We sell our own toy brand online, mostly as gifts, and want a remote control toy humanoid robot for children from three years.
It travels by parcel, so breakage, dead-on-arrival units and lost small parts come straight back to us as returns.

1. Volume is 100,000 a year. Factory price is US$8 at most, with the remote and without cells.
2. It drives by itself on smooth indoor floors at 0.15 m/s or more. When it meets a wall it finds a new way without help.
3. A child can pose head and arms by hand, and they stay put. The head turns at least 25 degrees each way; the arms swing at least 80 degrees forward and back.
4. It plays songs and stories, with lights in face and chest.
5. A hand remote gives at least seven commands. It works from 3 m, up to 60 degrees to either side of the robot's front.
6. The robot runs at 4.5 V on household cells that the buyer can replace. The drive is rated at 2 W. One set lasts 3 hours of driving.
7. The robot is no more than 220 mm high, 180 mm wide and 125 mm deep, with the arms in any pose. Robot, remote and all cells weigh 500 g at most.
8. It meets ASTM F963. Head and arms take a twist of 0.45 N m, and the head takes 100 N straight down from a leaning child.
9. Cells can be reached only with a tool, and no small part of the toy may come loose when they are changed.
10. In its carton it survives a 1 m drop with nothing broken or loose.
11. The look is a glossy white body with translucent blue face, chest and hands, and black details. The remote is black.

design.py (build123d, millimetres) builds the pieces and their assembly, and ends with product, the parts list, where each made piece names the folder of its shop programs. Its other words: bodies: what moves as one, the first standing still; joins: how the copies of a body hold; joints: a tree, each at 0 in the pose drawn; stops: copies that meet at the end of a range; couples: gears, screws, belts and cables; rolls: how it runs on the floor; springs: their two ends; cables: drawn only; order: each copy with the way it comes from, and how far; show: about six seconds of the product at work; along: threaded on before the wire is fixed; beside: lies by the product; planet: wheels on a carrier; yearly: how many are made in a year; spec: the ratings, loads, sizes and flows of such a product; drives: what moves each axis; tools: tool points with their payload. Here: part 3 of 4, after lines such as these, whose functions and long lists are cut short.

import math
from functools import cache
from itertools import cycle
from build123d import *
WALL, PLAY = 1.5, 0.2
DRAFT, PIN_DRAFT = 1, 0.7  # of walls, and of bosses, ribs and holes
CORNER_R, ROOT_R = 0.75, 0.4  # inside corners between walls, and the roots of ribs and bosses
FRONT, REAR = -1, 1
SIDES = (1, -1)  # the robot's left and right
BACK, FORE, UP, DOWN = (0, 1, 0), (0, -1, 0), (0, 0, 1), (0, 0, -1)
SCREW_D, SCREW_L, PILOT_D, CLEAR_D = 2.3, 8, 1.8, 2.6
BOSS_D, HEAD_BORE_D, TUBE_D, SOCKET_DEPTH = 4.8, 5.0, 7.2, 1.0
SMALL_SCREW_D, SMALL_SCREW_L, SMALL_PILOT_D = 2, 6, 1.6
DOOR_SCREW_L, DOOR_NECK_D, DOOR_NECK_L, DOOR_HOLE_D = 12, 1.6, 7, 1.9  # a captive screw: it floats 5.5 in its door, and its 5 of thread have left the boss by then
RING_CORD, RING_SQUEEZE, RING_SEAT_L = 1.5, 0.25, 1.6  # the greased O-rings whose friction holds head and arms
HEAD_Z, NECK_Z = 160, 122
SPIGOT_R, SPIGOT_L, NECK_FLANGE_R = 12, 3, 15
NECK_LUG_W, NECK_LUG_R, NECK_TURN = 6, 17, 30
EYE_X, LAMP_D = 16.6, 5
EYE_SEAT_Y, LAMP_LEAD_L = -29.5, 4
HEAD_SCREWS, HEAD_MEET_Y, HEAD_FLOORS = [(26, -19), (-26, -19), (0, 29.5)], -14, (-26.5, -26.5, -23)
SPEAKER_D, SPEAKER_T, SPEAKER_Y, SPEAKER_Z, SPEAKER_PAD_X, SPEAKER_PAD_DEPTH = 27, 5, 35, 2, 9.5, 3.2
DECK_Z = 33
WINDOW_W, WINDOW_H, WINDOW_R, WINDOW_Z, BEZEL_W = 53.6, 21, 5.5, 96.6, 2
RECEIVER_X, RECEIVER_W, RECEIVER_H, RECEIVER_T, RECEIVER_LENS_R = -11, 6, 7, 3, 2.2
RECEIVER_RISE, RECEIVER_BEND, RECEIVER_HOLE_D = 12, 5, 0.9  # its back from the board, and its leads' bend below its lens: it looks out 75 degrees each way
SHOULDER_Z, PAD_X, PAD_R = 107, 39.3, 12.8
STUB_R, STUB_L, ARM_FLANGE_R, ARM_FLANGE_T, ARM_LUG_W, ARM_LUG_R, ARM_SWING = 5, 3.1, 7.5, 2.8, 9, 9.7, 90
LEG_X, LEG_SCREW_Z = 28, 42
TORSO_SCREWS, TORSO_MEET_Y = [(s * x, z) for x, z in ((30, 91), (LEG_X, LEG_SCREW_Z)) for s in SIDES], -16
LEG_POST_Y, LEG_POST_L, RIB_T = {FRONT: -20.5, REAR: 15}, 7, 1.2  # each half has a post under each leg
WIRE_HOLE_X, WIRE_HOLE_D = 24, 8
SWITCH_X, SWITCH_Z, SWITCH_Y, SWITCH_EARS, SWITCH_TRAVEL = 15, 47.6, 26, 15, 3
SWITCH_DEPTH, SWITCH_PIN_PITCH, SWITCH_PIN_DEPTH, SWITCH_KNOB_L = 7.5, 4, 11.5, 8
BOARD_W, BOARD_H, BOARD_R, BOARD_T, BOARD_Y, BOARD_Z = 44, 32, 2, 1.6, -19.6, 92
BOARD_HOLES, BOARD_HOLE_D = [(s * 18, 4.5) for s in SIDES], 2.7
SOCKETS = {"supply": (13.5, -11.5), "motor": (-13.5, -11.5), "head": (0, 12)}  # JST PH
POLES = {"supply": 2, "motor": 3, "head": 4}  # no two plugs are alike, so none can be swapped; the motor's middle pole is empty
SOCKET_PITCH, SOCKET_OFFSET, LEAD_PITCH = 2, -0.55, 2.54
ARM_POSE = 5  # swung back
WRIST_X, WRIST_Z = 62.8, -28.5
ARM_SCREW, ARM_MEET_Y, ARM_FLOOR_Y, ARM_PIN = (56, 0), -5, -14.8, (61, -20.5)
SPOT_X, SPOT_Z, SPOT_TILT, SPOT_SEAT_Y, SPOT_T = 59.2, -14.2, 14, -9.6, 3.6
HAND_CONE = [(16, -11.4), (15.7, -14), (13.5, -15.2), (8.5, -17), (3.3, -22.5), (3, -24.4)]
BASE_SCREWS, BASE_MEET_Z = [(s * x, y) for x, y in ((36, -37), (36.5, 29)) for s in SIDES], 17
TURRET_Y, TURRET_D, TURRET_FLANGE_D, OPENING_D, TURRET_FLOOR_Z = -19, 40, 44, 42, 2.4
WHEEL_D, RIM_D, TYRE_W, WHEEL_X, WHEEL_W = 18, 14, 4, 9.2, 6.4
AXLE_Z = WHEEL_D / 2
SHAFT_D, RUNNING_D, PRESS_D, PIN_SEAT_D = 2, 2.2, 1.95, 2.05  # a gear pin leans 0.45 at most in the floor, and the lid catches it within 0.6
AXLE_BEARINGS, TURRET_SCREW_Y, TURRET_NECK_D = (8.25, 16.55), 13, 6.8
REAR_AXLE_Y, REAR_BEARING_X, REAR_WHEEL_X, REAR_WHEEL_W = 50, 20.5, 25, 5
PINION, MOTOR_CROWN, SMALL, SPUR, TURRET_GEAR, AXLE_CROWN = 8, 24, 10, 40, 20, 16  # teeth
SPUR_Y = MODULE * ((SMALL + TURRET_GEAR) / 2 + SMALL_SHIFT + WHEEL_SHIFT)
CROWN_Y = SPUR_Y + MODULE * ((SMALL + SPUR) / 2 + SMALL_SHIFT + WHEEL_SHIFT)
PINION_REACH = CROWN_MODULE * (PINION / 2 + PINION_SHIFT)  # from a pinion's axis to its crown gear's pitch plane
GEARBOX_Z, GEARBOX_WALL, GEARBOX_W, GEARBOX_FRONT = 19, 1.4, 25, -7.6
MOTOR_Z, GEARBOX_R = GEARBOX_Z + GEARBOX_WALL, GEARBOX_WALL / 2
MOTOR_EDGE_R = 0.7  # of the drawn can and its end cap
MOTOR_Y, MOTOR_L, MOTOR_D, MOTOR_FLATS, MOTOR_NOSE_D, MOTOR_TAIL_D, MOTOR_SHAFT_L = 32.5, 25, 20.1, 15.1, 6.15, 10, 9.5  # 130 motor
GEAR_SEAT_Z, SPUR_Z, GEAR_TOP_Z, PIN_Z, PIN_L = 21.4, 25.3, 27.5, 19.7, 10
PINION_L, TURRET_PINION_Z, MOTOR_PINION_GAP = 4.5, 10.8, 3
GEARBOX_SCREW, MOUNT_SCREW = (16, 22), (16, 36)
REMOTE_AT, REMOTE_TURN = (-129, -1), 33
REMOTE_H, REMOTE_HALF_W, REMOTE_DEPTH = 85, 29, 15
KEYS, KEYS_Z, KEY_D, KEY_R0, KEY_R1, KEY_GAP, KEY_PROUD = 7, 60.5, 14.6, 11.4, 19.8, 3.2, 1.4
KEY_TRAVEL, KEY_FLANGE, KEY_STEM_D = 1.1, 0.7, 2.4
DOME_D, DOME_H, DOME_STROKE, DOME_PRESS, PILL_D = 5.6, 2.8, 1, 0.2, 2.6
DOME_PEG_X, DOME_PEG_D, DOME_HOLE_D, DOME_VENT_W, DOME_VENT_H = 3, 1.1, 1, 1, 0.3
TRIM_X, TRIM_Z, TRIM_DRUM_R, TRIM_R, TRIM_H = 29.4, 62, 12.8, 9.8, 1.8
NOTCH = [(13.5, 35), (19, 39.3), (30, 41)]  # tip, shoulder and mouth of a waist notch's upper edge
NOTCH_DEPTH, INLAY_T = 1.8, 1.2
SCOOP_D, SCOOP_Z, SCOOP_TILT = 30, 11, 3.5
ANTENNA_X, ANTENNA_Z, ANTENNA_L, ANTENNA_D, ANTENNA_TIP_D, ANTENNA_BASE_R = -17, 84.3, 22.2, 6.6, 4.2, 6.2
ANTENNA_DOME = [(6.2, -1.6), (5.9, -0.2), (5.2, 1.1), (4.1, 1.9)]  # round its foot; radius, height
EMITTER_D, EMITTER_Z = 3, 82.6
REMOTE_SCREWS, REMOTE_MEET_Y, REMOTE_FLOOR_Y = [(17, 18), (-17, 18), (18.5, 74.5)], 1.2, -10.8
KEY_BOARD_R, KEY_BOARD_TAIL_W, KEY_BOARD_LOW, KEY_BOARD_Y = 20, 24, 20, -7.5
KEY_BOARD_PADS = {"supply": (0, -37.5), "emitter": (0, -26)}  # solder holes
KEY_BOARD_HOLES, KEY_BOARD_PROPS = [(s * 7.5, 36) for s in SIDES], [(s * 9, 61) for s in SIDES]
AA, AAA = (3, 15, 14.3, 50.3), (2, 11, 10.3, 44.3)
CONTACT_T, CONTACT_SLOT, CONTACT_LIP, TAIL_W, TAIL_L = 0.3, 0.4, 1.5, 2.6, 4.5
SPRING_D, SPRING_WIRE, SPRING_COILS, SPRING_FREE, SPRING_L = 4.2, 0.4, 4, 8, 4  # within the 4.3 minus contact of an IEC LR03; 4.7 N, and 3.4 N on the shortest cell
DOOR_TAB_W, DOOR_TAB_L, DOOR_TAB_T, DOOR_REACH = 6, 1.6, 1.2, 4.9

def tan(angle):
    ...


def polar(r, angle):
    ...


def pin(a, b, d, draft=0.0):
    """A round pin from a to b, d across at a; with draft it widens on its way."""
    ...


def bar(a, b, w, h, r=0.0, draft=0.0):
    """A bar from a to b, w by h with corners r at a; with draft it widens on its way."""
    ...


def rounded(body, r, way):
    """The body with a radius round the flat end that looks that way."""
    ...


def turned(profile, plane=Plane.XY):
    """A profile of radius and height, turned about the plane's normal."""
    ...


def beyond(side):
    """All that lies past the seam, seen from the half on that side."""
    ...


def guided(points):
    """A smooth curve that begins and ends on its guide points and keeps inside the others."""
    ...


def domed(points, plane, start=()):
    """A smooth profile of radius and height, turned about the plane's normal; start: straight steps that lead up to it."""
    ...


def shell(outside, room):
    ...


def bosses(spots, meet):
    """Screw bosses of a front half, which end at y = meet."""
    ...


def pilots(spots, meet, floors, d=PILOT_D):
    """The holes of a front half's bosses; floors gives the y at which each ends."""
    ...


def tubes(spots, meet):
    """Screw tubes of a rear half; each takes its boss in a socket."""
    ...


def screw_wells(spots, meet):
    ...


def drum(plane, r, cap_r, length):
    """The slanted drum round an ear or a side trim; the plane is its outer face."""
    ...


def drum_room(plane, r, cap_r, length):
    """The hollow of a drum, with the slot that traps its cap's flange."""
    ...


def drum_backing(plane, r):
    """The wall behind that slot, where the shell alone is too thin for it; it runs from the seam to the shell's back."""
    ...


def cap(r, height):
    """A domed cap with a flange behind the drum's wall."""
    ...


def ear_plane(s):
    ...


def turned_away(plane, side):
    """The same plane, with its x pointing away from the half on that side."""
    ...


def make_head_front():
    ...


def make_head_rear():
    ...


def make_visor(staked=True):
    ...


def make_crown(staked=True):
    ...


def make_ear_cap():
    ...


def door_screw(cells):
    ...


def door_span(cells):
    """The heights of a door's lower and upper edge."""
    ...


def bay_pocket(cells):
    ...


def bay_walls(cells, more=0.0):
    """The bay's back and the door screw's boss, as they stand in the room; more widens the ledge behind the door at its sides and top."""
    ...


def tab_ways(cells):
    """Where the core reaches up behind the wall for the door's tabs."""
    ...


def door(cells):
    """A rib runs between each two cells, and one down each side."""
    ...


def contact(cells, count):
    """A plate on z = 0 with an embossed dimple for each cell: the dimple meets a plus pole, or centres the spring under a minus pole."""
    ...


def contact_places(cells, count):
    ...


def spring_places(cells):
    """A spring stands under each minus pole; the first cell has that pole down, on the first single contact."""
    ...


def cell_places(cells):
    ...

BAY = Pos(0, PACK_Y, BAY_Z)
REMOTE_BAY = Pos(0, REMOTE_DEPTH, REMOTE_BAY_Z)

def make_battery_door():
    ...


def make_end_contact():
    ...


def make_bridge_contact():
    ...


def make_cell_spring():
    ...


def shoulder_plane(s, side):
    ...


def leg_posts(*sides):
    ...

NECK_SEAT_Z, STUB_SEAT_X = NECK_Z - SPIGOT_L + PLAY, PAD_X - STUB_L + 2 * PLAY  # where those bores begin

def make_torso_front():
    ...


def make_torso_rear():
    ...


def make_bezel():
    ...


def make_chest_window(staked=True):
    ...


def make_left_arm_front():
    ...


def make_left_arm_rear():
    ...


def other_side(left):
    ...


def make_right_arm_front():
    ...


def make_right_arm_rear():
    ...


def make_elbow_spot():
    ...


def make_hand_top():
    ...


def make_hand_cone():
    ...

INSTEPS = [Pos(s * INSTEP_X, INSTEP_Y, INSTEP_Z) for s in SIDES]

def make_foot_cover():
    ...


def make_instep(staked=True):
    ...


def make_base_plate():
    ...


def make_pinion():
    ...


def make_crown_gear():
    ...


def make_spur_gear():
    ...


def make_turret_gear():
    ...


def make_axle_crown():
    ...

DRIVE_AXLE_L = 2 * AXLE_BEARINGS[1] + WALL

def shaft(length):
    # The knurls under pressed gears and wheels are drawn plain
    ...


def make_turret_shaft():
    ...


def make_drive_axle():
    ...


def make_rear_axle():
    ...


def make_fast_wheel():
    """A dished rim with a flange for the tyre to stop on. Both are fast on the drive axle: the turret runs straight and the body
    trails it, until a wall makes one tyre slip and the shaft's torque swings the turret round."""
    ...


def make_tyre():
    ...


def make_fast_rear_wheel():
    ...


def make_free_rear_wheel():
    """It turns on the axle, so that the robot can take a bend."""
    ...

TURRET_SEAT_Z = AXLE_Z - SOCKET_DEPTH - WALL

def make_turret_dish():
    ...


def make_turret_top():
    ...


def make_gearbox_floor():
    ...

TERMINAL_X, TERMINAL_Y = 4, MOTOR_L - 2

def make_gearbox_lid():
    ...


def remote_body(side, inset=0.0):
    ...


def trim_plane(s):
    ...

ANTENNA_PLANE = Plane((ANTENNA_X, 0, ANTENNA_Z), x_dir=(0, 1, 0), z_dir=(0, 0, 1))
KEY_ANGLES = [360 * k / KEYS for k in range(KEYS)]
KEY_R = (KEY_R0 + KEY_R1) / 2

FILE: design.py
def notch(s, more=0.0, draft=DRAFT):
    """A waist notch, which widens toward the front."""
    (tip, z), *edge = NOTCH
    ends = []
    for y in (1, -20):
        out = more - y * tan(draft)
        upper = [(tip - out, z + 2 + out / 2), *((x - out / 2, top + out) for x, top in edge)]
        points = [(s * x, y, top) for x, top in (*((x, 2 * z - top) for x, top in upper[::-1]), *upper)]
        ends.append(Wire([guided(points), Edge.make_line(points[-1], points[0])]))
    return Solid.make_loft(ends, ruled=True)


def sector_outline(more=0.0):
    """The top key's outline, about the middle of the keys."""
    with BuildSketch() as outline:
        Circle(KEY_R1 + more)
        Circle(KEY_R0 - more, mode=Mode.SUBTRACT)
        apex = (KEY_GAP / 2 - more) / polar(1, 180 / KEYS)[1]
        Polygon((0, apex), (30 * tan(180 / KEYS), apex + 30), (-30 * tan(180 / KEYS), apex + 30), align=None, mode=Mode.INTERSECT)
        fillet(outline.vertices(), max(0.9 + more, 0.2))
    return outline.sketch


def scoop(inset=0.0):
    """The thumb scoop: deepest under its arch, running out toward the foot."""
    plane = Plane((0, inset - REMOTE_DEPTH, SCOOP_Z), x_dir=(1, 0, 0), z_dir=(0, -polar(1, SCOOP_TILT)[0], polar(1, SCOOP_TILT)[1]))
    return pin(plane.origin, plane.origin + plane.z_dir * 4, SCOOP_D + 2 * inset, 20)


@cache
def remote_outside(side):
    with BuildPart() as body:
        add(remote_body(side))
        add([drum(turned_away(trim_plane(s), side), TRIM_DRUM_R, TRIM_R, 7) for s in SIDES])
        add(domed(ANTENNA_DOME, turned_away(ANTENNA_PLANE, side), ((ANTENNA_BASE_R + 1, -7),)))
        if side == FRONT:
            add([notch(s) - remote_body(FRONT, NOTCH_DEPTH) for s in SIDES], mode=Mode.SUBTRACT)
            add(scoop(), mode=Mode.SUBTRACT)
            with BuildSketch(Plane.XZ.offset(REMOTE_DEPTH - 3)):
                with Locations((0, KEYS_Z)):
                    Circle(KEY_D / 2 + PLAY)
                    with PolarLocations(0, KEYS):
                        add(sector_outline(PLAY))
            extrude(amount=4, mode=Mode.SUBTRACT)
        else:
            add(screw_wells(REMOTE_SCREWS, REMOTE_MEET_Y), mode=Mode.SUBTRACT)
            add([pin((x, KEY_BOARD_Y - 1, z), (x, 0, z), 6) for x, z in KEY_BOARD_PROPS])
            add(REMOTE_BAY * bay_pocket(AAA), mode=Mode.SUBTRACT)
    return body.part


@cache
def remote_room(side):
    with BuildPart() as room:
        add([beyond(side), rounded(remote_body(side, WALL), WALL, BACK) if side == REAR else remote_body(side, WALL)])
        if side == FRONT:
            add([notch(s, WALL) - remote_body(FRONT, NOTCH_DEPTH + 1.2) - beyond(FRONT) for s in SIDES], mode=Mode.SUBTRACT)
            add(scoop(WALL), mode=Mode.SUBTRACT)
        add([drum_backing(turned_away(plane, side), r) for plane, r in ((ANTENNA_PLANE, ANTENNA_BASE_R), *((trim_plane(s), TRIM_DRUM_R) for s in SIDES))], mode=Mode.SUBTRACT)
        add([drum_room(turned_away(trim_plane(s), side), TRIM_DRUM_R, TRIM_R, 8) for s in SIDES])
        add(drum_room(turned_away(ANTENNA_PLANE, side), ANTENNA_BASE_R, ANTENNA_D / 2, 8))
        add(bar((0, 0, EMITTER_Z + 1), (0, side * REMOTE_DEPTH, EMITTER_Z + 1), 1.4, 4.6, 0, PIN_DRAFT), mode=Mode.SUBTRACT)  # a rib under the emitter, between its leads
        add([pin((0, 0, EMITTER_Z), (0, 0, REMOTE_H + 2), EMITTER_D + PLAY), pin((0, 0, EMITTER_Z), (0, 0, EMITTER_Z + 1.2), EMITTER_D + 1)])
        if side == FRONT:
            add(bosses(REMOTE_SCREWS, REMOTE_MEET_Y) + bosses(KEY_BOARD_HOLES, KEY_BOARD_Y - BOARD_T), mode=Mode.SUBTRACT)
            add(pilots(REMOTE_SCREWS, REMOTE_MEET_Y, [REMOTE_FLOOR_Y]) + pilots(KEY_BOARD_HOLES, KEY_BOARD_Y - BOARD_T, [0.9 - REMOTE_DEPTH], SMALL_PILOT_D))
        else:
            add(REMOTE_BAY * bay_walls(AAA), mode=Mode.SUBTRACT)
            fillet(room.edges(Select.NEW), ROOT_R)
            add([REMOTE_BAY * way for way in tab_ways(AAA)])
            add(tubes(REMOTE_SCREWS, REMOTE_MEET_Y), mode=Mode.SUBTRACT)
            add([pin((x, KEY_BOARD_Y + 0.05, z), (x, 2, z), 2.4, DRAFT) for x, z in KEY_BOARD_PROPS], mode=Mode.SUBTRACT)
    return room.part


def make_remote_front():
    return shell(remote_outside(FRONT), remote_room(FRONT))


def make_remote_rear():
    return shell(remote_outside(REAR), remote_room(REAR))


def inlay_outside():
    return remote_body(FRONT, NOTCH_DEPTH - INLAY_T) & notch(1, -0.1, 0)


def inlay_room():
    return remote_body(FRONT, NOTCH_DEPTH - 0.06) + beyond(FRONT)


@cache
def make_left_inlay():
    return shell(inlay_outside(), inlay_room())


def make_right_inlay():
    return other_side(make_left_inlay())


def make_side_trim():
    return cap(TRIM_R, TRIM_H)


def make_antenna():
    r, tip, low = ANTENNA_D / 2, ANTENNA_TIP_D / 2, -WALL - 1.5
    with BuildPart() as piece:
        with BuildSketch(Plane.XZ):
            Polygon((r - 1.3, low), (r + 1.3, low), (r + 1.3, -WALL - 0.1), (r, -WALL - 0.1), (r - 0.1, 1), (tip, ANTENNA_L), (0, ANTENNA_L), (0, ANTENNA_L - 2), (tip - 1.2, ANTENNA_L - 2), align=None)
        revolve(axis=Axis.Z)
        fillet(piece.edges().filter_by(GeomType.CIRCLE).group_by(Axis.Z)[-1], tip - 0.5)
    return piece.part


KEY_FOOT = REMOTE_DEPTH - WALL + KEY_BOARD_Y - BOARD_T  # from the key's flange to the board


def key(outline, stem_y):
    """A hollow key that stands on its flange's face, z = 0; its stem closes the dome, and 0.3 further on its skirt meets the board."""
    top = WALL + KEY_PROUD
    with BuildPart() as piece:
        extrude(outline(0), amount=top, taper=DRAFT)
        fillet(piece.edges().group_by(Axis.Z)[-1], 0.6)
        extrude(outline(KEY_FLANGE), amount=-1)
        extrude(outline(0), amount=KEY_TRAVEL - KEY_FOOT, taper=DRAFT)
        extrude(Pos(0, 0, top - 1.2) * outline(-1.1), amount=-top - KEY_FOOT, taper=-PIN_DRAFT, mode=Mode.SUBTRACT)
        add(pin((0, stem_y, DOME_H - DOME_PRESS - KEY_FOOT), (0, stem_y, top - 1), KEY_STEM_D, PIN_DRAFT))
    return piece.part


def round_outline(more):
    with BuildSketch() as outline:
        Circle(KEY_D / 2 + more)
    return outline.sketch


def make_centre_key():
    return key(round_outline, 0)


def make_ring_key():
    return key(sector_outline, KEY_R)


def make_remote_door():
    return door(AAA)


def make_small_end_contact():
    return contact(AAA, 1)


def make_small_bridge_contact():
    return contact(AAA, 2)


# ---- Circuit boards

def pole_xs(name):
    """A socket's pins, from the first, about its middle."""
    return [(k - (POLES[name] - 1) / 2) * SOCKET_PITCH for k in range(POLES[name])]


def socket_pins(name):
    x, y = SOCKETS[name]
    return [(x + along, y) for along in pole_xs(name)]


RECEIVER_AT = (-RECEIVER_X, WINDOW_Z - BOARD_Z - RECEIVER_BEND)  # its middle lead
RECEIVER_LEADS = [(k * LEAD_PITCH, 0) for k in (-1, 0, 1)]


def make_main_board():
    with BuildPart() as piece:
        with BuildSketch():
            RectangleRounded(BOARD_W, BOARD_H, BOARD_R)
            with Locations(BOARD_HOLES):
                Circle(BOARD_HOLE_D / 2, mode=Mode.SUBTRACT)
            with Locations([at for name in SOCKETS for at in socket_pins(name)]):
                Circle(0.375, mode=Mode.SUBTRACT)
            with Locations(RECEIVER_AT), Locations(RECEIVER_LEADS):
                Circle(RECEIVER_HOLE_D / 2, mode=Mode.SUBTRACT)
        extrude(amount=BOARD_T)
    return piece.part


def key_board_outline():
    """About the middle of the keys: a disc with a tail."""
    with BuildSketch() as outline:
        Circle(KEY_BOARD_R)
        RectangleRounded(KEY_BOARD_TAIL_W, KEYS_Z - KEY_BOARD_LOW, 2, align=(Align.CENTER, Align.MAX))
        fillet([v for v in outline.vertices() if -KEY_BOARD_R < v.Y < 0 and abs(v.X) > 1], 2)
    return outline.sketch


DOME_SPOTS, DOME_TURNS = [(0, 0), *(polar(KEY_R, 90 + angle) for angle in KEY_ANGLES)], [0, *KEY_ANGLES]
DOME_PLACES = [Pos(*at) * Rot(0, 0, turn) for at, turn in zip(DOME_SPOTS, DOME_TURNS)]
DOME_PEGS = [(s * DOME_PEG_X, 0) for s in SIDES]


def make_key_board():
    with BuildPart() as piece:
        with BuildSketch():
            add(key_board_outline())
            with Locations([(x, z - KEYS_Z) for x, z in KEY_BOARD_HOLES]):
                Circle(SMALL_SCREW_D / 2 + 0.1, mode=Mode.SUBTRACT)
            with Locations(DOME_PLACES), Locations(DOME_PEGS):
                Circle(DOME_HOLE_D / 2, mode=Mode.SUBTRACT)
        extrude(amount=BOARD_T)
    return piece.part


# ---- Bought parts

def tapping_screw(d, length, neck=None):
    """A plain one is pointed, a necked one blunt."""
    head, high = 1.9 * d, 0.83 * d
    with BuildPart() as piece:
        add(turned([(0, -length), ((0.35 if neck else 0.1) * d, -length), (d / 2, (0.2 if neck else 0.8) * d - length), *(neck or [(d / 2, 0)]), (head / 2, 0), (head / 2, 0.55 * high), (head / 3, high), (0, high)]))
        with BuildSketch(Plane.XY.offset(high)):
            Rectangle(d, 0.22 * d)
            Rectangle(0.22 * d, d)
        extrude(amount=-0.6 * high, mode=Mode.SUBTRACT)
    return piece.part


def make_screw():
    return tapping_screw(SCREW_D, SCREW_L)


def make_small_screw():
    return tapping_screw(SMALL_SCREW_D, SMALL_SCREW_L)


def make_door_screw():
    return tapping_screw(SCREW_D, DOOR_SCREW_L, [(SCREW_D / 2, -DOOR_NECK_L), (DOOR_NECK_D / 2, -DOOR_NECK_L), (DOOR_NECK_D / 2, 0)])


def make_gear_pin():
    return shaft(PIN_L)


def make_motor():
    with BuildPart() as piece:
        with BuildSketch():
            Circle(MOTOR_D / 2)
            Rectangle(MOTOR_D, MOTOR_FLATS, mode=Mode.INTERSECT)
        extrude(amount=-MOTOR_L)
        fillet(piece.faces().filter_by(Axis.Z).edges(), MOTOR_EDGE_R)
        add([pin((0, 0, 0), (0, 0, 1.6), MOTOR_NOSE_D), pin((0, 0, -MOTOR_L), (0, 0, -MOTOR_L - 2), MOTOR_TAIL_D)])
        add([bar((s * TERMINAL_X, MOTOR_FLATS / 2, -TERMINAL_Y), (s * TERMINAL_X, MOTOR_FLATS / 2 + 2.5, -TERMINAL_Y), 1.6, 0.4) for s in SIDES])
        add(pin((0, 0, 2), (0, 0, -MOTOR_L), SHAFT_D + 0.06), mode=Mode.SUBTRACT)
    return piece.part


def make_motor_shaft():
    with BuildPart() as piece:
        add(pin((0, 0, 0.1 - MOTOR_L), (0, 0, MOTOR_SHAFT_L), SHAFT_D))
    return piece.part

def make_switch():
    """Its plate's face is z = 0, the knob stands up."""
    with BuildPart() as piece:
        with BuildSketch():
            Rectangle(SWITCH_EARS + 4.5, 5.6)
            with Locations([(s * SWITCH_EARS / 2, 0) for s in SIDES]):
                Circle(1.1, mode=Mode.SUBTRACT)
        extrude(amount=-0.5)
        add(bar((0, 0, 0), (0, 0, -SWITCH_DEPTH), 10.6, 5.6))
        add([bar((x, 0, -SWITCH_DEPTH), (x, 0, -SWITCH_PIN_DEPTH), 0.6, 2) for x in (-SWITCH_PIN_PITCH, 0, SWITCH_PIN_PITCH)])
        add([bar((0, 0, 0), (0, 0, -1), 3 + SWITCH_TRAVEL, 3.1), bar((0, 0, -0.5), (0, 0, -2.6), 6.2 + SWITCH_TRAVEL, 4.3)], mode=Mode.SUBTRACT)
    return piece.part


def make_switch_slider():
    with BuildPart() as piece:
        add([bar((0, 0, -1), (0, 0, SWITCH_KNOB_L), 3, 3), bar((0, 0, -0.55), (0, 0, -2.55), 6, 4.2)])
    return piece.part


def lamp(d, height):
    with BuildPart() as piece:
        add([pin((0, 0, 0), (0, 0, 1), d + 0.8), pin((0, 0, 1), (0, 0, height - d / 2), d)])
        with Locations((0, 0, height - d / 2)):
            Sphere(d / 2)
        add([bar((s * LEAD_PITCH / 2, 0, 0), (s * LEAD_PITCH / 2, 0, -LAMP_LEAD_L), 0.5, 0.5) for s in SIDES])
    return piece.part


def make_eye_lamp():
    return lamp(LAMP_D, 8.6)


def make_emitter():
    return lamp(EMITTER_D, 5.2)


def make_receiver():
    """It stands on z = 0 by its three bent leads, and looks up."""
    with BuildPart() as piece:
        add(bar((0, RECEIVER_BEND, RECEIVER_RISE), (0, RECEIVER_BEND, RECEIVER_RISE + RECEIVER_T), RECEIVER_W, RECEIVER_H))
        with Locations((0, RECEIVER_BEND, RECEIVER_RISE + RECEIVER_T)):
            Sphere(RECEIVER_LENS_R)
        bend = RECEIVER_RISE + 1
        for x, y in RECEIVER_LEADS:
            add([bar((x, y, -BOARD_T - 1), (x, y, bend + 0.25), 0.5, 0.5), bar((x, y, bend), (x, RECEIVER_BEND, bend), 0.5, 0.5)])
    return piece.part


def o_ring(r):
    with BuildPart() as piece:
        Torus(r + RING_CORD / 2, RING_CORD / 2)
    return piece.part


def make_neck_ring():
    return o_ring(SPIGOT_R)


def make_shoulder_ring():
    return o_ring(STUB_R)


def make_speaker():
    """Its rim's face is z = 0, the magnet below."""
    r = SPEAKER_D / 2
    with BuildPart() as piece:
        add(turned([(0, -0.6), (4, -1.2), (r - 1.4, -0.5), (r - 1.4, 0), (r, 0), (r, -2.2), (r - 2, -2.6), (7, -2.6), (7, -SPEAKER_T), (0, -SPEAKER_T)]))
        add([bar((s * SPEAKER_PAD_X, 0, -2.6), (s * SPEAKER_PAD_X, 0, -SPEAKER_PAD_DEPTH), 2.4, 3) for s in SIDES])
    return piece.part


def cell(cells, pip_d):
    _, _, d, length = cells
    with BuildPart() as piece:
        Cylinder(d / 2, length - 1.2, align=(Align.CENTER, Align.CENTER, Align.MIN))
        chamfer(piece.edges().filter_by(GeomType.CIRCLE), 0.4)
        add(pin((0, 0, length - 1.2), (0, 0, length), pip_d))
    return piece.part


def make_aa_cell():
    return cell(AA, 5.1)


def make_aaa_cell():
    return cell(AAA, 3.7)


def ph_socket(name):
    """JST PH upright header, with its key slot."""
    span = (POLES[name] - 1) * SOCKET_PITCH
    with BuildPart() as piece:
        with Locations((0, SOCKET_OFFSET)):
            add(bar((0, 0, 0), (0, 0, 6), span + 3.9, 4.5))
            add([bar((0, 0, 1.2), (0, 0, 6), span + 2.8, 3.3), bar((0, 2, 2), (0, 2, 6), span - 0.8, 1)], mode=Mode.SUBTRACT)
        add([pin((x, 0, 0), (x, 0, -3.4), 0.6) for x in pole_xs(name)])
    return piece.part


def make_socket():
    return ph_socket("supply")


def make_three_pole_socket():
    return ph_socket("motor")


def make_four_pole_socket():
    return ph_socket("head")


PLUG_H = 8


def ph_plug(name):
    """JST PHR housing, with its key."""
    span = (POLES[name] - 1) * SOCKET_PITCH
    with BuildPart() as piece:
        with Locations((0, SOCKET_OFFSET)):
            add([bar((0, 0, 1.2), (0, 0, 7), span + 2.84, 3.34), bar((0, 0, 6.6), (0, 0, PLUG_H), span + 3.8, 4.4), bar((0, 1.9, 2.4), (0, 1.9, 6.6), span - 1, 0.6)])
    return piece.part


def make_plug():
    return ph_plug("supply")


def make_three_pole_plug():
    return ph_plug("motor")


def make_four_pole_plug():
    return ph_plug("head")


def make_key_dome():
    """A ring with two pegs and two air channels, a web that buckles, and a crown with the pill under it."""
    r, crown = DOME_D / 2, PILL_D / 2 + 0.2
    with BuildPart() as piece:
        add(turned([(0, DOME_STROKE), (PILL_D / 2, DOME_STROKE), (PILL_D / 2, DOME_STROKE + 0.6), (r - 0.7, 0.5), (r - 0.7, 0), (r, 0), (r, 0.6), (r - 0.4, 0.6), (crown, DOME_STROKE + 0.9), (crown, DOME_H), (0, DOME_H)]))
        add([pin((x, y, 0), (x, y, 0.6), DOME_PEG_D + 0.4) + pin((x, y, 0), (x, y, -BOARD_T), DOME_PEG_D) for x, y in DOME_PEGS])
        add(bar((0, 0, 0), (0, 0, DOME_VENT_H), DOME_VENT_W, 2 * DOME_D), mode=Mode.SUBTRACT)
    return piece.part


# ---- Where the groups stand

def looking(at, way, across=(1, 0, 0)):
    """A place whose z points that way."""
    return Location(Plane(at, x_dir=across, z_dir=way))


HEAD = Pos(0, 0, HEAD_Z)
ARMS = Pos(0, 0, SHOULDER_Z) * Rot(ARM_POSE, 0, 0)
DRIVE = Pos(0, TURRET_Y, 0)
MOTOR = DRIVE * looking((0, MOTOR_Y, MOTOR_Z), FORE)
SWITCH = looking((SWITCH_X, SWITCH_Y, SWITCH_Z), BACK)
BOARD = looking((0, BOARD_Y, BOARD_Z), BACK, (-1, 0, 0))
PORTS = {name: BOARD * Pos(*at, BOARD_T) for name, at in SOCKETS.items()}
REMOTE = Pos(*REMOTE_AT, 0) * Rot(0, 0, REMOTE_TURN)
KEY_SEAT = REMOTE * looking((0, WALL - REMOTE_DEPTH, KEYS_Z), FORE)
KEY_BOARD = REMOTE * looking((0, KEY_BOARD_Y, KEYS_Z), FORE)
HALF_TOOTH = Rot(0, 0, 180 / PINION)


def on_axle(x, y=0, way=1):
    return DRIVE * looking((x, y, AXLE_Z), (way, 0, 0), UP)


def from_behind(spots, y):
    return [looking((x, y, z), BACK) for x, z in spots]


SPRINGS = [bay * at for bay, cells in ((BAY, AA), (REMOTE * REMOTE_BAY, AAA)) for at in spring_places(cells)]
SCREWS = {
    "head": [HEAD * at for at in from_behind(HEAD_SCREWS, HEAD_MEET_Y + WALL)],
    "left arm": [ARMS * at for at in from_behind([ARM_SCREW], ARM_MEET_Y + WALL)],
    "right arm": [ARMS * at for at in from_behind([(-ARM_SCREW[0], ARM_SCREW[1])], ARM_MEET_Y + WALL)],
    "board": [BOARD * Pos(x, y, BOARD_T) for x, y in BOARD_HOLES],
    "torso": from_behind(TORSO_SCREWS, TORSO_MEET_Y + WALL),
    "legs": [looking((x, y, DECK_Z - LEG_POST_L - WALL), DOWN) for x, y in leg_posts(FRONT, REAR)],
    "turret": [DRIVE * looking((0, s * TURRET_SCREW_Y, TURRET_SEAT_Z), DOWN) for s in SIDES],
    "gearbox": [DRIVE * looking((s * GEARBOX_SCREW[0], GEARBOX_SCREW[1], GEARBOX_Z - SOCKET_DEPTH), DOWN) for s in SIDES],
    "mount": [DRIVE * Pos(s * MOUNT_SCREW[0], MOUNT_SCREW[1], MOTOR_Z) for s in SIDES],
    "base": [looking((x, y, BASE_MEET_Z - WALL), DOWN) for x, y in BASE_SCREWS],
    "remote": [REMOTE * at for at in from_behind(REMOTE_SCREWS, REMOTE_MEET_Y + WALL)],
}

if __name__ == "__main__":
    screw, small_screw, ear_cap, instep, elbow_spot = make_screw(), make_small_screw(), make_ear_cap(), make_instep(), make_elbow_spot()
    hand_top, hand_cone, pinion, gear_pin, tyre = make_hand_top(), make_hand_cone(), make_pinion(), make_gear_pin(), make_tyre()
    eye_lamp, aa_cell, aaa_cell = make_eye_lamp(), make_aa_cell(), make_aaa_cell()
    end_contact, bridge_contact, small_end_contact = make_end_contact(), make_bridge_contact(), make_small_end_contact()
    ring_key, key_dome, side_trim, cell_spring, captive_screw = make_ring_key(), make_key_dome(), make_side_trim(), make_cell_spring(), make_door_screw()
    fast_wheel, shoulder_ring = make_fast_wheel(), make_shoulder_ring()
    assembly = Compound(children=[
        Location() * make_torso_front(),  # Torso front-1
        Location() * make_torso_rear(),  # Torso rear-1
        Pos(0, 0, WINDOW_Z) * make_bezel(),  # Bezel-1
        Pos(0, 0, WINDOW_Z) * make_chest_window(),  # Chest window-1
        BAY * make_battery_door(),  # Battery door-1
        BAY * looking(door_screw(AA), BACK) * captive_screw,  # Door screw-1
        *[BAY * at * end_contact for at in contact_places(AA, 1)],  # End contact
        *[BAY * at * bridge_contact for at in contact_places(AA, 2)],  # Bridge contact
        *[BAY * at * aa_cell for at in cell_places(AA)],  # AA cell
        SWITCH * make_switch(),  # Switch-1
        SWITCH * Pos(SWITCH_TRAVEL / 2, 0, 0) * make_switch_slider(),  # Switch slider-1
        *[SWITCH * looking((s * SWITCH_EARS / 2, 0, -0.5), DOWN) * small_screw for s in SIDES],  # Small screw
        BOARD * make_main_board(),  # Main board-1
        PORTS["supply"] * make_socket(),  # Socket-1
        PORTS["supply"] * make_plug(),  # Plug-1
        PORTS["motor"] * make_three_pole_socket(),  # Three-pole socket-1
        PORTS["motor"] * make_three_pole_plug(),  # Three-pole plug-1
        PORTS["head"] * make_four_pole_socket(),  # Four-pole socket-1
        PORTS["head"] * make_four_pole_plug(),  # Four-pole plug-1
        BOARD * looking((*RECEIVER_AT, 0), DOWN, (-1, 0, 0)) * make_receiver(),  # Receiver-1
        Pos(0, 0, NECK_SEAT_Z + RING_CORD / 2) * make_neck_ring(),  # Neck ring-1
        *[Location(shoulder_plane(s, FRONT).offset(STUB_SEAT_X + RING_CORD / 2)) * shoulder_ring for s in SIDES],  # Shoulder ring
        HEAD * make_head_front(),  # Head front-1
        HEAD * make_head_rear(),  # Head rear-1
        HEAD * make_visor(),  # Visor-1
        HEAD * make_crown(),  # Crown-1
        *[HEAD * Location(ear_plane(s)) * ear_cap for s in SIDES],  # Ear cap
        *[HEAD * looking((s * EYE_X, EYE_SEAT_Y + 1, 0), FORE, UP) * eye_lamp for s in SIDES],  # Eye lamp
        HEAD * looking((0, SPEAKER_Y, SPEAKER_Z), BACK) * make_speaker(),  # Speaker-1
        ARMS * make_left_arm_front(),  # Left arm front-1
        ARMS * make_left_arm_rear(),  # Left arm rear-1
        ARMS * make_right_arm_front(),  # Right arm front-1
        ARMS * make_right_arm_rear(),  # Right arm rear-1
        *[ARMS * Pos(s * SPOT_X, SPOT_SEAT_Y, SPOT_Z) * Rot(90, 0, s * SPOT_TILT) * elbow_spot for s in SIDES],  # Elbow spot
        *[ARMS * Pos(s * WRIST_X, 0, WRIST_Z) * hand_top for s in SIDES],  # Hand top
        *[ARMS * Pos(s * WRIST_X, 0, WRIST_Z) * hand_cone for s in SIDES],  # Hand cone
        Location() * make_foot_cover(),  # Foot cover-1
        *[at * instep for at in INSTEPS],  # Instep
        Location() * make_base_plate(),  # Base plate-1
        DRIVE * make_gearbox_floor(),  # Gearbox floor-1
        DRIVE * make_gearbox_lid(),  # Gearbox lid-1
        MOTOR * make_motor(),  # Motor-1
        MOTOR * make_motor_shaft(),  # Motor shaft-1
        MOTOR * Pos(0, 0, MOTOR_PINION_GAP) * HALF_TOOTH * pinion,  # Pinion-1
        DRIVE * Pos(0, 0, TURRET_PINION_Z) * HALF_TOOTH * pinion,  # Pinion-2
        *[DRIVE * Pos(0, y, PIN_Z) * gear_pin for y in (SPUR_Y, CROWN_Y)],  # Gear pin
        DRIVE * Pos(0, CROWN_Y, GEAR_SEAT_Z) * make_crown_gear(),  # Crown gear-1
        DRIVE * Pos(0, SPUR_Y, GEAR_SEAT_Z) * make_spur_gear(),  # Spur gear-1
        DRIVE * Pos(0, 0, GEAR_SEAT_Z) * make_turret_gear(),  # Turret gear-1
        DRIVE * Pos(0, 0, TURRET_PINION_Z) * make_turret_shaft(),  # Turret shaft-1
        DRIVE * make_turret_top(),  # Turret top-1
        DRIVE * make_turret_dish(),  # Turret dish-1
        on_axle(-DRIVE_AXLE_L / 2) * make_drive_axle(),  # Drive axle-1
        on_axle(PINION_REACH) * make_axle_crown(),  # Axle crown-1
        *[on_axle(-s * WHEEL_X, way=-s) * fast_wheel for s in SIDES],  # Fast wheel
        *[on_axle(-s * (WHEEL_X + WALL), way=-s) * tyre for s in SIDES],  # Tyre
        on_axle(-REAR_WHEEL_X - REAR_WHEEL_W, REAR_AXLE_Y) * make_rear_axle(),  # Rear axle-1
        on_axle(-REAR_WHEEL_X, REAR_AXLE_Y, -1) * make_fast_rear_wheel(),  # Fast rear wheel-1
        on_axle(REAR_WHEEL_X, REAR_AXLE_Y) * make_free_rear_wheel(),  # Free rear wheel-1
        REMOTE * make_remote_front(),  # Remote front-1
        REMOTE * make_remote_rear(),  # Remote rear-1
        REMOTE * make_left_inlay(),  # Left inlay-1
        REMOTE * make_right_inlay(),  # Right inlay-1
        *[REMOTE * Location(trim_plane(s)) * side_trim for s in SIDES],  # Side trim
        REMOTE * Location(ANTENNA_PLANE) * make_antenna(),  # Antenna-1
        REMOTE * Pos(0, 0, EMITTER_Z) * make_emitter(),  # Emitter-1
        KEY_SEAT * make_centre_key(),  # Centre key-1
        *[KEY_SEAT * Rot(0, 0, angle) * ring_key for angle in KEY_ANGLES],  # Ring key
        KEY_BOARD * make_key_board(),  # Key board-1
        *[KEY_BOARD * Pos(0, 0, BOARD_T) * at * key_dome for at in DOME_PLACES],  # Key dome
        *[REMOTE * at * small_screw for at in from_behind(KEY_BOARD_HOLES, KEY_BOARD_Y)],  # Small screw
        REMOTE * REMOTE_BAY * make_remote_door(),  # Remote door-1
        REMOTE * REMOTE_BAY * looking(door_screw(AAA), BACK) * captive_screw,  # Door screw-2
        *[REMOTE * REMOTE_BAY * at * small_end_contact for at in contact_places(AAA, 1)],  # Small end contact
        REMOTE * REMOTE_BAY * contact_places(AAA, 2)[0] * make_small_bridge_contact(),  # Small bridge contact-1
        *[REMOTE * REMOTE_BAY * at * aaa_cell for at in cell_places(AAA)],  # AAA cell
        *[at * cell_spring for at in SPRINGS],  # Cell spring
        *[at * screw for places in SCREWS.values() for at in places],  # Screw
    ])


# ---- The product

def copies(name, count):
    return [f"{name}-{k + 1}" for k in range(count)]


def screws(*joints):
    """The screws that close these joints."""
    owners = [joint for joint, places in SCREWS.items() for _ in places]
    return [f"Screw-{k + 1}" for k, owner in enumerate(owners) if owner in joints]


def spot(place, *point):
    """A point of a group, in the product."""
    return [round(v, 3) for v in (place * Pos(*point)).position]


def way(place, direction):
    return [round(v, 5) for v in (place * Pos(*direction)).position - place.position]


def made(material, finish, *names, **more):
    return {name: {"folder": name.lower().replace(" ", "_"), "material": material, "finish": finish, **more} for name in names}


def put(what, side=None, travel=40):
    return {"put": [what] if isinstance(what, str) else what, **({"from": list(side), "travel": travel} if side else {})}


def stretched(ring):
    """An O-ring is stretched open, and goes over its stub's flange."""
    return {"put": [ring], "in_place": "opened"}


def group(name, *steps):
    return {"group": name, "steps": list(steps)}


def hinge(name, on, at, axis, **more):
    return {"name": name, "type": "hinge", "on": on, "moves": name, "at": list(at), "axis": list(axis), **more}


def lead(colour, *route):
    """A 28 AWG lead through points of the frame, or of the body named before them."""
    body, stops = "frame", []
    for item in route:
        if isinstance(item, str):
            body = item
        else:
            stops.append((body, Vector(*item)))
    headings = [(stops[min(k + 1, len(stops) - 1)][1] - stops[max(k - 1, 0)][1]).normalized() for k in range(len(stops))]
    return {"d": 0.9, "finish": f"{colour} plastic", "through": [[body, [round(v, 2) for v in at], [round(v, 3) for v in heading]] for (body, at), heading in zip(stops, headings)]}


def plug_end(name, pole):
    """Where a lead leaves that pole of its plug, and the first straight of it."""
    return [spot(PORTS[name], pole_xs(name)[pole - 1], 0, PLUG_H + out) for out in (0, 3)]


def switch_end(k):
    """The switch's middle pin (0) or its outer one (1), and the first straight of its lead."""
    return [spot(SWITCH, k * SWITCH_PIN_PITCH, 0, -SWITCH_PIN_DEPTH - out) for out in (-0.2, 4.5)]


def tail_end(bay, cells, k):
    """The solder tail of a bay's minus (0) or plus (1) contact, and the first straight of its lead."""
    return [spot(bay * contact_places(cells, 1)[k], 0, -out, CONTACT_T / 2) for out in (2, TAIL_L + 2)]


def arm_steps(side, k):
    name, rear, fore, down = side.capitalize(), way(ARMS, BACK), way(ARMS, FORE), way(ARMS, DOWN)
    return [group(f"{side} hand", put(f"Hand top-{k}"), put(f"Hand cone-{k}", down, 10)),
            group(f"{side} arm", put(f"{name} arm front-1"), put(f"Elbow spot-{k}", fore, 12), put(f"@{side} hand", rear, 25), put(f"{name} arm rear-1", rear, 25), put(screws(f"{side} arm"), rear, 35), stretched(f"Shoulder ring-{k}"))]


def contact_steps(shell, side):
    *sprung, plus = CONTACTS[shell]
    return [*(put(f"@{plate}", side, 25) for plate in sprung), put(plus, side, 25)]


def door_step(name, bay, cells):
    """The door's tabs go in first, then it swings shut."""
    return {"put": [name], "turn": {"at": spot(bay, 0, -1, door_span(cells)[1]), "axis": way(bay, (1, 0, 0)), "angle": 6}, "path": [way(bay, (0, 0.15, PLAY / 2 - DOOR_TAB_L)), way(bay, (0, 20, 0))]}


WHITE, BLACK, BLUE = "#f0f0fa plastic", "#101012 plastic", "translucent #0c46d8 plastic"
LEFT, RIGHT = (1, 0, 0), (-1, 0, 0)
REMOTE_BACK, REMOTE_FORE = way(REMOTE, BACK), way(REMOTE, FORE)
KEY_COPIES = ["Centre key-1", *copies("Ring key", KEYS)]
DOMES = copies("Key dome", KEYS + 1)
SOCKET_PIECES, PLUG_PIECES = ["Socket", "Three-pole socket", "Four-pole socket"], ["Plug", "Three-pole plug", "Four-pole plug"]
SOCKET_COPIES, PLUG_COPIES = ([f"{name}-1" for name in names] for names in (SOCKET_PIECES, PLUG_PIECES))
CONTACTS = {"Torso rear-1": ["End contact-1", *copies("Bridge contact", 2), "End contact-2"], "Remote rear-1": ["Small end contact-1", "Small bridge contact-1", "Small end contact-2"]}
SPRUNG = list(zip(copies("Cell spring", len(SPRINGS)), [plate for plates in CONTACTS.values() for plate in plates[:-1]]))  # each bay's last plate is its plus end
MOTOR_NAME = "DC motor, 130 size, knurled shaft, 4.5 V 2 W, 0.8 mN m at 9000 rpm"
SWITCH_NAME = "slide switch with ears, one pole, silver contacts, 30 V DC 2 A"
EYE_LEADS_Y = EYE_SEAT_Y + 1 + LAMP_LEAD_L
REMOTE_LOOP = [(6.5, -3, 17.5), (10.5, -4, 23), (12, -3, 35), (12, -2, 48), (8, -2, 52), (4.5, -2, 47), (4, -2, 32), (1.5, -3.5, 24.5)]
MOTOR_TERMINALS = [spot(MOTOR, s * TERMINAL_X, MOTOR_FLATS / 2 + 2.3, -TERMINAL_Y) for s in SIDES]

product = {
    "name": "Remote-controlled toy robot",
    "yearly": 100000,
    "pieces": {
        **made("ABS", WHITE, "Torso front", "Torso rear", "Battery door", "Head front", "Head rear", "Left arm front", "Left arm rear", "Right arm front", "Right arm rear", "Foot cover", "Base plate", "Centre key", "Ring key"),
        **made("ABS", BLACK, "Bezel", "Ear cap", "Elbow spot", "Gearbox floor", "Gearbox lid", "Turret dish", "Remote front", "Remote rear", "Remote door"),
        **made("ABS", BLACK, "Crown", "Instep", set=True),
        **made("ABS", "#c4c6ca paint", "Side trim", "Left inlay", "Right inlay"),
        **made("PC", BLUE, "Visor", "Chest window", set=True),
        **made("PC", BLUE, "Hand top", "Hand cone"),
        **made("PP", BLACK, "Fast rear wheel", "Free rear wheel", "Antenna"),
        **made("TPE", "black rubber", "Tyre"),
        **made("acetal (POM)", "white plastic", "Pinion", "Spur gear"),
        **made("acetal (POM)", BLACK, "Turret top", "Fast wheel"),
        **made("PA6", "#e8e2c8 plastic", "Crown gear", "Turret gear", "Axle crown"),
        **made("cold-heading steel C10C", "nickel", "Turret shaft", "Drive axle", "Rear axle"),
        **made("steel DC01", "nickel", "End contact", "Bridge contact", "Small end contact", "Small bridge contact"),
        **made("spring steel", "nickel", "Cell spring"),
        **made("FR4", "green", "Main board", "Key board"),
        "Screw": {"bought": f"TAPPING {SCREW_D}x{SCREW_L}"},
        "Small screw": {"bought": f"TAPPING {SMALL_SCREW_D}x{SMALL_SCREW_L}"},
        "Door screw": {"bought": f"captive tapping screw {SCREW_D}x{DOOR_SCREW_L}, necked", "finish": "nickel", "material": "steel", "grams": 0.35,
                       "threads": [{"male": True, "d": SCREW_D, "pitch": -0.8, "from": [0, 0, -DOOR_NECK_L], "to": [0, 0, -DOOR_SCREW_L]}]},
        "Gear pin": {"bought": f"ISO2338 {SHAFT_D}x{PIN_L}"},
        "AA cell": {"bought": "CELL AA", "grams": 23},
        "AAA cell": {"bought": "CELL AAA", "grams": 11.5},
        "Eye lamp": {"bought": "LED 5"},
        "Neck ring": {"bought": f"ORING {2 * SPIGOT_R}x{RING_CORD}"},
        "Shoulder ring": {"bought": f"ORING {2 * STUB_R}x{RING_CORD}"},
        "Receiver": {"bought": "infrared receiver VS1838B, 38 kHz, 2.7 to 5.5 V, with formed leads", "finish": "black plastic", "material": "epoxy", "grams": 0.3},
        "Emitter": {"bought": "infrared LED 3 mm, 940 nm, 50 mA", "finish": "clear", "material": "epoxy", "grams": 0.15},
        "Motor": {"bought": MOTOR_NAME, "finish": "zinc steel", "material": "steel", "grams": 16},
        "Motor shaft": {"bought": MOTOR_NAME, "finish": "steel", "material": "steel", "grams": 0.85},
        "Switch": {"bought": SWITCH_NAME, "finish": "nickel", "material": "steel", "grams": 1.3},
        "Switch slider": {"bought": SWITCH_NAME, "finish": "black plastic", "material": "acetal (POM)", "grams": 0.1},
        "Speaker": {"bought": "loudspeaker 27 mm, 8 ohm 0.5 W", "finish": "zinc steel", "material": "steel", "grams": 5},
        **{name: {"bought": f"JST B{n}B-PH-K header, {n} poles, 2 A", "finish": "white plastic", "material": "PA6", "grams": round(0.075 * n, 2)} for name, n in zip(SOCKET_PIECES, POLES.values())},
        **{name: {"bought": f"JST PHR-{n} plug, {n} poles, 2 A", "finish": "white plastic", "material": "PA6", "grams": round(0.05 * n, 2)} for name, n in zip(PLUG_PIECES, POLES.values())},
        "Key dome": {"bought": "vented silicone key dome with two pegs and a carbon pill, 1 mm stroke, 1.2 N, 12 V 30 mA", "finish": "grey rubber", "material": "silicone", "grams": 0.04},
    },
    "bodies": {
        "frame": ["Torso front-1"],
        "neck": ["Head front-1", "Head rear-1", "Visor-1", "Crown-1", *copies("Ear cap", 2), *copies("Eye lamp", 2), "Speaker-1", "Neck ring-1", *screws("head")],
        "left shoulder": ["Left arm front-1", "Left arm rear-1", "Elbow spot-1", "Hand top-1", "Hand cone-1", "Shoulder ring-1", *screws("left arm")],
        "right shoulder": ["Right arm front-1", "Right arm rear-1", "Elbow spot-2", "Hand top-2", "Hand cone-2", "Shoulder ring-2", *screws("right arm")],
        "turret": ["Turret top-1", "Turret dish-1", *screws("turret")],
        "drive axle": ["Drive axle-1", "Axle crown-1", *copies("Fast wheel", 2), *copies("Tyre", 2)],
        "turret shaft": ["Turret shaft-1", "Pinion-2", "Turret gear-1"],
        "spur gear": ["Spur gear-1"],
        "crown gear": ["Crown gear-1"],
        "rotor": ["Motor shaft-1", "Pinion-1"],
        "rear axle": ["Rear axle-1", "Fast rear wheel-1"],
        "free rear wheel": ["Free rear wheel-1"],
        "switch": ["Switch slider-1"],
        **{f"key {k + 1}": [copy] for k, copy in enumerate(KEY_COPIES)},
    },
    "joins": [
        ["Visor-1", "Head front-1", "stake"], ["Crown-1", "Head front-1", "stake"], ["Chest window-1", "Torso front-1", "stake"],
        *[[copy, "Foot cover-1", "stake"] for copy in copies("Instep", 2)],
        ["Elbow spot-1", "Left arm front-1", "glue"], ["Elbow spot-2", "Right arm front-1", "glue"],
        *[[f"Hand cone-{k}", f"Hand top-{k}", "glue"] for k in (1, 2)],
        *[[copy, "Head front-1", "glue"] for copy in copies("Eye lamp", 2)],
        ["Speaker-1", "Head rear-1", "glue"],
        ["Pinion-1", "Motor shaft-1", "press"], ["Pinion-2", "Turret shaft-1", "press"], ["Turret gear-1", "Turret shaft-1", "press"],
        ["Axle crown-1", "Drive axle-1", "press"], *[[wheel, "Drive axle-1", "press"] for wheel in copies("Fast wheel", 2)],
        *[[f"Tyre-{k}", f"Fast wheel-{k}", "press"] for k in (1, 2)],  # stretched over their rims
        ["Fast rear wheel-1", "Rear axle-1", "press"],
        *[[spring, plate, "solder"] for spring, plate in SPRUNG],
        *[[plate, shell, "press"] for shell, plates in CONTACTS.items() for plate in plates],  # only their two barbs bite into the slot
        *[[copy, "Main board-1", "solder"] for copy in (*SOCKET_COPIES, "Receiver-1")],
        *[[plug, socket, "press"] for plug, socket in zip(PLUG_COPIES, SOCKET_COPIES)],  # held by their friction locks, and pulled by hand
        ["Left inlay-1", "Remote front-1", "glue"], ["Right inlay-1", "Remote front-1", "glue"],
        *[[dome, "Key board-1", "press"] for dome in DOMES],
    ],
    "joints": [
        hinge("neck", "frame", (0, 0, NECK_Z), UP, range=[-NECK_TURN, NECK_TURN], holds_by=["Neck ring-1", "Torso front-1"]),
        *[hinge(f"{side} shoulder", "frame", (s * PAD_X, 0, SHOULDER_Z), LEFT, range=[-ARM_SWING - ARM_POSE, ARM_SWING - ARM_POSE], holds_by=[ring, "Torso front-1"]) for side, s, ring in zip(("left", "right"), SIDES, copies("Shoulder ring", 2))],
        hinge("turret", "frame", (0, TURRET_Y, MOTOR_Z), UP),
        hinge("drive axle", "turret", (0, TURRET_Y, AXLE_Z), LEFT),
        hinge("turret shaft", "frame", (0, TURRET_Y, GEARBOX_Z), UP),
        hinge("spur gear", "frame", (0, TURRET_Y + SPUR_Y, SPUR_Z), UP),
        hinge("crown gear", "frame", (0, TURRET_Y + CROWN_Y, SPUR_Z), UP),
        hinge("rotor", "frame", (0, TURRET_Y + MOTOR_Y, MOTOR_Z), BACK),
        hinge("rear axle", "frame", (0, TURRET_Y + REAR_AXLE_Y, AXLE_Z), LEFT),
        hinge("free rear wheel", "frame", (REAR_WHEEL_X + REAR_WHEEL_W / 2, TURRET_Y + REAR_AXLE_Y, AXLE_Z), LEFT),  # it rides on the rear axle
        {"name": "switch", "type": "slide", "on": "frame", "moves": "switch", "at": [SWITCH_X, SWITCH_Y, SWITCH_Z], "axis": list(LEFT), "range": [-SWITCH_TRAVEL, 0]},
        *[{"name": f"key {k + 1}", "type": "slide", "on": "frame", "moves": f"key {k + 1}", "at": spot(KEY_SEAT, x, y, 0), "axis": REMOTE_BACK, "range": [0, KEY_TRAVEL]} for k, (x, y) in enumerate(DOME_SPOTS)],
    ],
    "stops": [
        *[{"joint": "neck", "at": s * NECK_TURN, "between": ["Head front-1", "Torso front-1"]} for s in SIDES],
        *[{"joint": f"{side} shoulder", "at": s * ARM_SWING - ARM_POSE, "between": [f"{side.capitalize()} arm {half}-1", f"Torso {half}-1"]} for side in ("left", "right") for s, half in zip(SIDES, ("front", "rear"))],
        *[{"joint": "switch", "at": at, "between": ["Switch slider-1", "Switch-1"]} for at in (-SWITCH_TRAVEL, 0)],
        *[{"joint": f"key {k + 1}", "at": at, "between": [copy, other]} for k, copy in enumerate(KEY_COPIES) for at, other in ((0, "Remote front-1"), (KEY_TRAVEL, "Key board-1"))],
    ],
    "springs": [
        *[{"copy": spring, "from": ["frame", spot(at, 0, 0, 0)], "to": ["frame", spot(at, 0, 0, SPRING_L)]} for (spring, _), at in zip(SPRUNG, SPRINGS)],
        # A dome is its key's return spring; it buckles where a coil would shorten
        *[{"copy": dome, "from": ["frame", spot(KEY_BOARD, *at, BOARD_T)], "to": [f"key {k + 1}", spot(KEY_BOARD, *at, BOARD_T + DOME_H - DOME_PRESS)]} for k, (dome, at) in enumerate(zip(DOMES, DOME_SPOTS))],
    ],
    "couples": [
        # The turret is the carrier of a differential, in which the shaft turns by the turret's angle less twice the axle's; only the axle's share is listed
        {"follows": "turret shaft", "drive": "drive axle", "ratio": -AXLE_CROWN / PINION, "between": ["Pinion-2", "Axle crown-1"], "planet": True},
        {"follows": "spur gear", "drive": "turret shaft", "ratio": -TURRET_GEAR / SMALL, "between": ["Spur gear-1", "Turret gear-1"]},
        {"follows": "crown gear", "drive": "spur gear", "ratio": -SPUR / SMALL, "between": ["Crown gear-1", "Spur gear-1"]},
        {"follows": "rotor", "drive": "crown gear", "ratio": -MOTOR_CROWN / PINION, "between": ["Pinion-1", "Crown gear-1"]},
    ],
    # 0.8 mN m at 9000 rpm and 3 mN m at stall, through 48 to 1 at 66 per cent. The turret swings on the same motor when the wheels are blocked.
    "drives": [{"joint": "drive axle", "by": ["Motor-1", "Motor shaft-1"], "rated": 0.025, "peak": 0.095, "speed": 1125, "with": "turret"}],
    "tools": [{"on": f"Hand cone-{k}", "at": spot(ARMS, s * WRIST_X, 0, WRIST_Z + HAND_CONE[-1][1] - HAND_CONE[-1][0]), "payload_kg": 0} for k, s in enumerate(SIDES, 1)],
    "rolls": {"along": list(FORE), "wheels": [["drive axle", "Tyre-1"], ["drive axle", "Tyre-2"], ["rear axle", "Fast rear wheel-1"], ["free rear wheel", "Free rear wheel-1"]], "driven_by": "drive axle"},

    # Rail 4.5 V, under 0.5 A in play and 1.3 A at most, from three AA cells: plus contact, 2 A slide switch, two-pole plug, then a resettable fuse on the main board that holds 0.75 A,
    # and a MOSFET in the return that blocks cells put in backwards. The switch cuts everything. The supply leads have a loop that lets the rear half be laid beside the front.
    #   Motor, 0.35 A at its rated load and 1 A stalled: low-side MOSFET with flyback diode, poles 1 and 3 of the three-pole plug, a pair down the left leg, with a loop in the foot that lets the chassis be laid aside.
    #   Stall guard: over 0.55 A the drop across a 1 ohm shunt turns a transistor on, and after 0.3 s of that the controller stops the motor until the next key.
    #   Speaker, 8 ohm: transistor on the controller's sound pin, poles 1 and 2 of the four-pole plug, a pair through the neck.
    #   Eye lamps, 20 mA together: controller pin and resistor, poles 3 and 4 of the four-pole plug, a pair through the neck and on from eye to eye.
    #   Chest lamp and 38 kHz infrared receiver: on the main board; the receiver stands out on its leads to just behind the chest window.
    # Rail 3 V, 40 mA, from the remote's two AAA cells: two leads, looped so that the halves can lie side by side, to the key board and its 0.1 A resettable fuse; the coder reads eight domes and pulses the emitter through a pair.
    # In both bays the black lead returns through the end plate and the spring soldered on it to the first cell's minus pole.
    "cables": [
        lead("red", *tail_end(BAY, AA, 1), (17, 5, 104), (18, 6, 70), (16, 5, 54), *switch_end(0)[::-1]),
        lead("red", *switch_end(1), (17, 3, 45), (10, -5, 42), (0, -12, 42), (-8, -14, 50), (-10, -6, 60), (-11, 5, 66), (-12, 6, 76), (-12.5, -1, 80.5), *plug_end("supply", 1)[::-1]),
        lead("black", *tail_end(BAY, AA, 0), (-16, 3, 50), (-16, -4, 42), (-16, -13, 40), (-16, -18, 48), (-17, -12, 57), (-19, -2, 62), (-19, 9, 67), (-18, 9, 78), (-15, 0, 81), *plug_end("supply", 2)[::-1]),
        *[lead(colour, *plug_end("motor", pole), (15 + s, -2, 77), (20 + s, 0, 55), (21 + s, 0, LEG_SCREW_Z), (WIRE_HOLE_X + s, 0, DECK_Z - 2), (29 + s, -3, 24 + s), (40, -5 - s, 19 + s), (44 + s, 2, 15 + s), (37, 8 + s, 15 + s), (27, 7 + s, 21 + s), (21, 14, 25 + s), (20, 24, 27 + s), (17 + s, 32 - s, 31.5 - s * 0.5), (end[0] + 5, end[1] - 1, 33.5 - s * 0.8), end)
          for colour, pole, s, end in zip(("red", "black"), (1, 3), SIDES, MOTOR_TERMINALS)],
        *[lead("yellow", *plug_end("head", pole), (2.5 + s, 0, 108), (3 + s, 3, 114), "neck", (3 + s, 3, NECK_Z + 6), (s * 6, 12, 146), (s * SPEAKER_PAD_X, 24, HEAD_Z), spot(HEAD, s * SPEAKER_PAD_X, SPEAKER_Y - SPEAKER_PAD_DEPTH, SPEAKER_Z)) for pole, s in zip((1, 2), SIDES)],
        *[lead(colour, *plug_end("head", pole), (-2.5 + s, -2, 109), (-3 + s, -1, 114), "neck", (-3 + s, -1, NECK_Z + 6), (-10 + s, -6, 146), spot(HEAD, -EYE_X, EYE_LEADS_Y + 7, s * LEAD_PITCH / 2 - 1), spot(HEAD, -EYE_X, EYE_LEADS_Y, s * LEAD_PITCH / 2)) for colour, pole, s in zip(("blue", "white"), (3, 4), SIDES)],
        *[lead(colour, "neck", *(spot(HEAD, x * EYE_X, EYE_LEADS_Y + out, s * LEAD_PITCH / 2) for x, out in ((-1, 0), (-0.7, 4), (0, 6), (0.7, 4), (1, 0)))) for colour, s in zip(("blue", "white"), SIDES)],
        *[lead(colour, tail_end(REMOTE * REMOTE_BAY, AAA, k)[0], *(spot(REMOTE, s * x, y, z) for x, y, z in REMOTE_LOOP), spot(KEY_BOARD, KEY_BOARD_PADS["supply"][0] + s * LEAD_PITCH / 2, KEY_BOARD_PADS["supply"][1], 0)) for colour, k, s in (("black", 0, -1), ("red", 1, 1))],
        *[lead(colour, spot(REMOTE, s * LEAD_PITCH / 2, 0, EMITTER_Z - LAMP_LEAD_L), spot(REMOTE, s * LEAD_PITCH / 2, -2, 72), spot(REMOTE, s * LEAD_PITCH / 2, -4, 55), spot(REMOTE, s * LEAD_PITCH / 2, -4, 40), spot(KEY_BOARD, KEY_BOARD_PADS["emitter"][0] + s * LEAD_PITCH / 2, KEY_BOARD_PADS["emitter"][1], 0)) for colour, s in zip(("red", "black"), SIDES)],
    ],
    "order": [
        put("Torso front-1"), put("Bezel-1", FORE, 15), put("Chest window-1", FORE, 20),
        group("board", put("Main board-1"), put(SOCKET_COPIES, BACK, 10), put("Receiver-1", FORE, 10)),
        put("@board", BACK), put(screws("board"), BACK),
        group("head rear", put("Head rear-1"), put("Speaker-1", FORE, 60)),
        group("head", put("Head front-1"), put("Visor-1", FORE, 25), put("Crown-1", FORE, 45), put(copies("Eye lamp", 2), BACK, 45), put(copies("Ear cap", 2), BACK, 20), put("@head rear", BACK), put(screws("head"), BACK, 60), stretched("Neck ring-1")),
        put("@head", BACK, 50),
        *arm_steps("left", 1), put("@left arm", BACK, 25), *arm_steps("right", 2), put("@right arm", BACK, 25),
        put(PLUG_COPIES, BACK, 20),
        *[group(plate, put(plate), put(spring, way(at, UP), 6)) for (spring, plate), at in zip(SPRUNG, SPRINGS)],
        group("torso rear", put("Torso rear-1"), put(["Switch-1", "Switch slider-1"], FORE, 55), put(["Small screw-1", "Small screw-2"], FORE, 55), *contact_steps("Torso rear-1", BACK)),
        put("@torso rear", BACK), put(screws("torso"), BACK, 60),
        group("foot cover", put("Foot cover-1"), put(copies("Instep", 2), UP, 20)),
        put("@foot cover", DOWN, 20), put(screws("legs"), DOWN, 30),
        group("right wheel", put("Fast wheel-1"), put("Tyre-1", RIGHT, 8)),
        group("left wheel", put("Fast wheel-2"), put("Tyre-2", LEFT, 8)),
        group("drive axle", put("Drive axle-1"), put("Axle crown-1", LEFT, 20), put("@right wheel", RIGHT, 12), put("@left wheel", LEFT, 12)),
        group("turret shaft", put("Turret shaft-1"), put("Pinion-2", DOWN, 8)),
        group("motor", put(["Motor-1", "Motor shaft-1"]), put("Pinion-1", FORE, 8)),
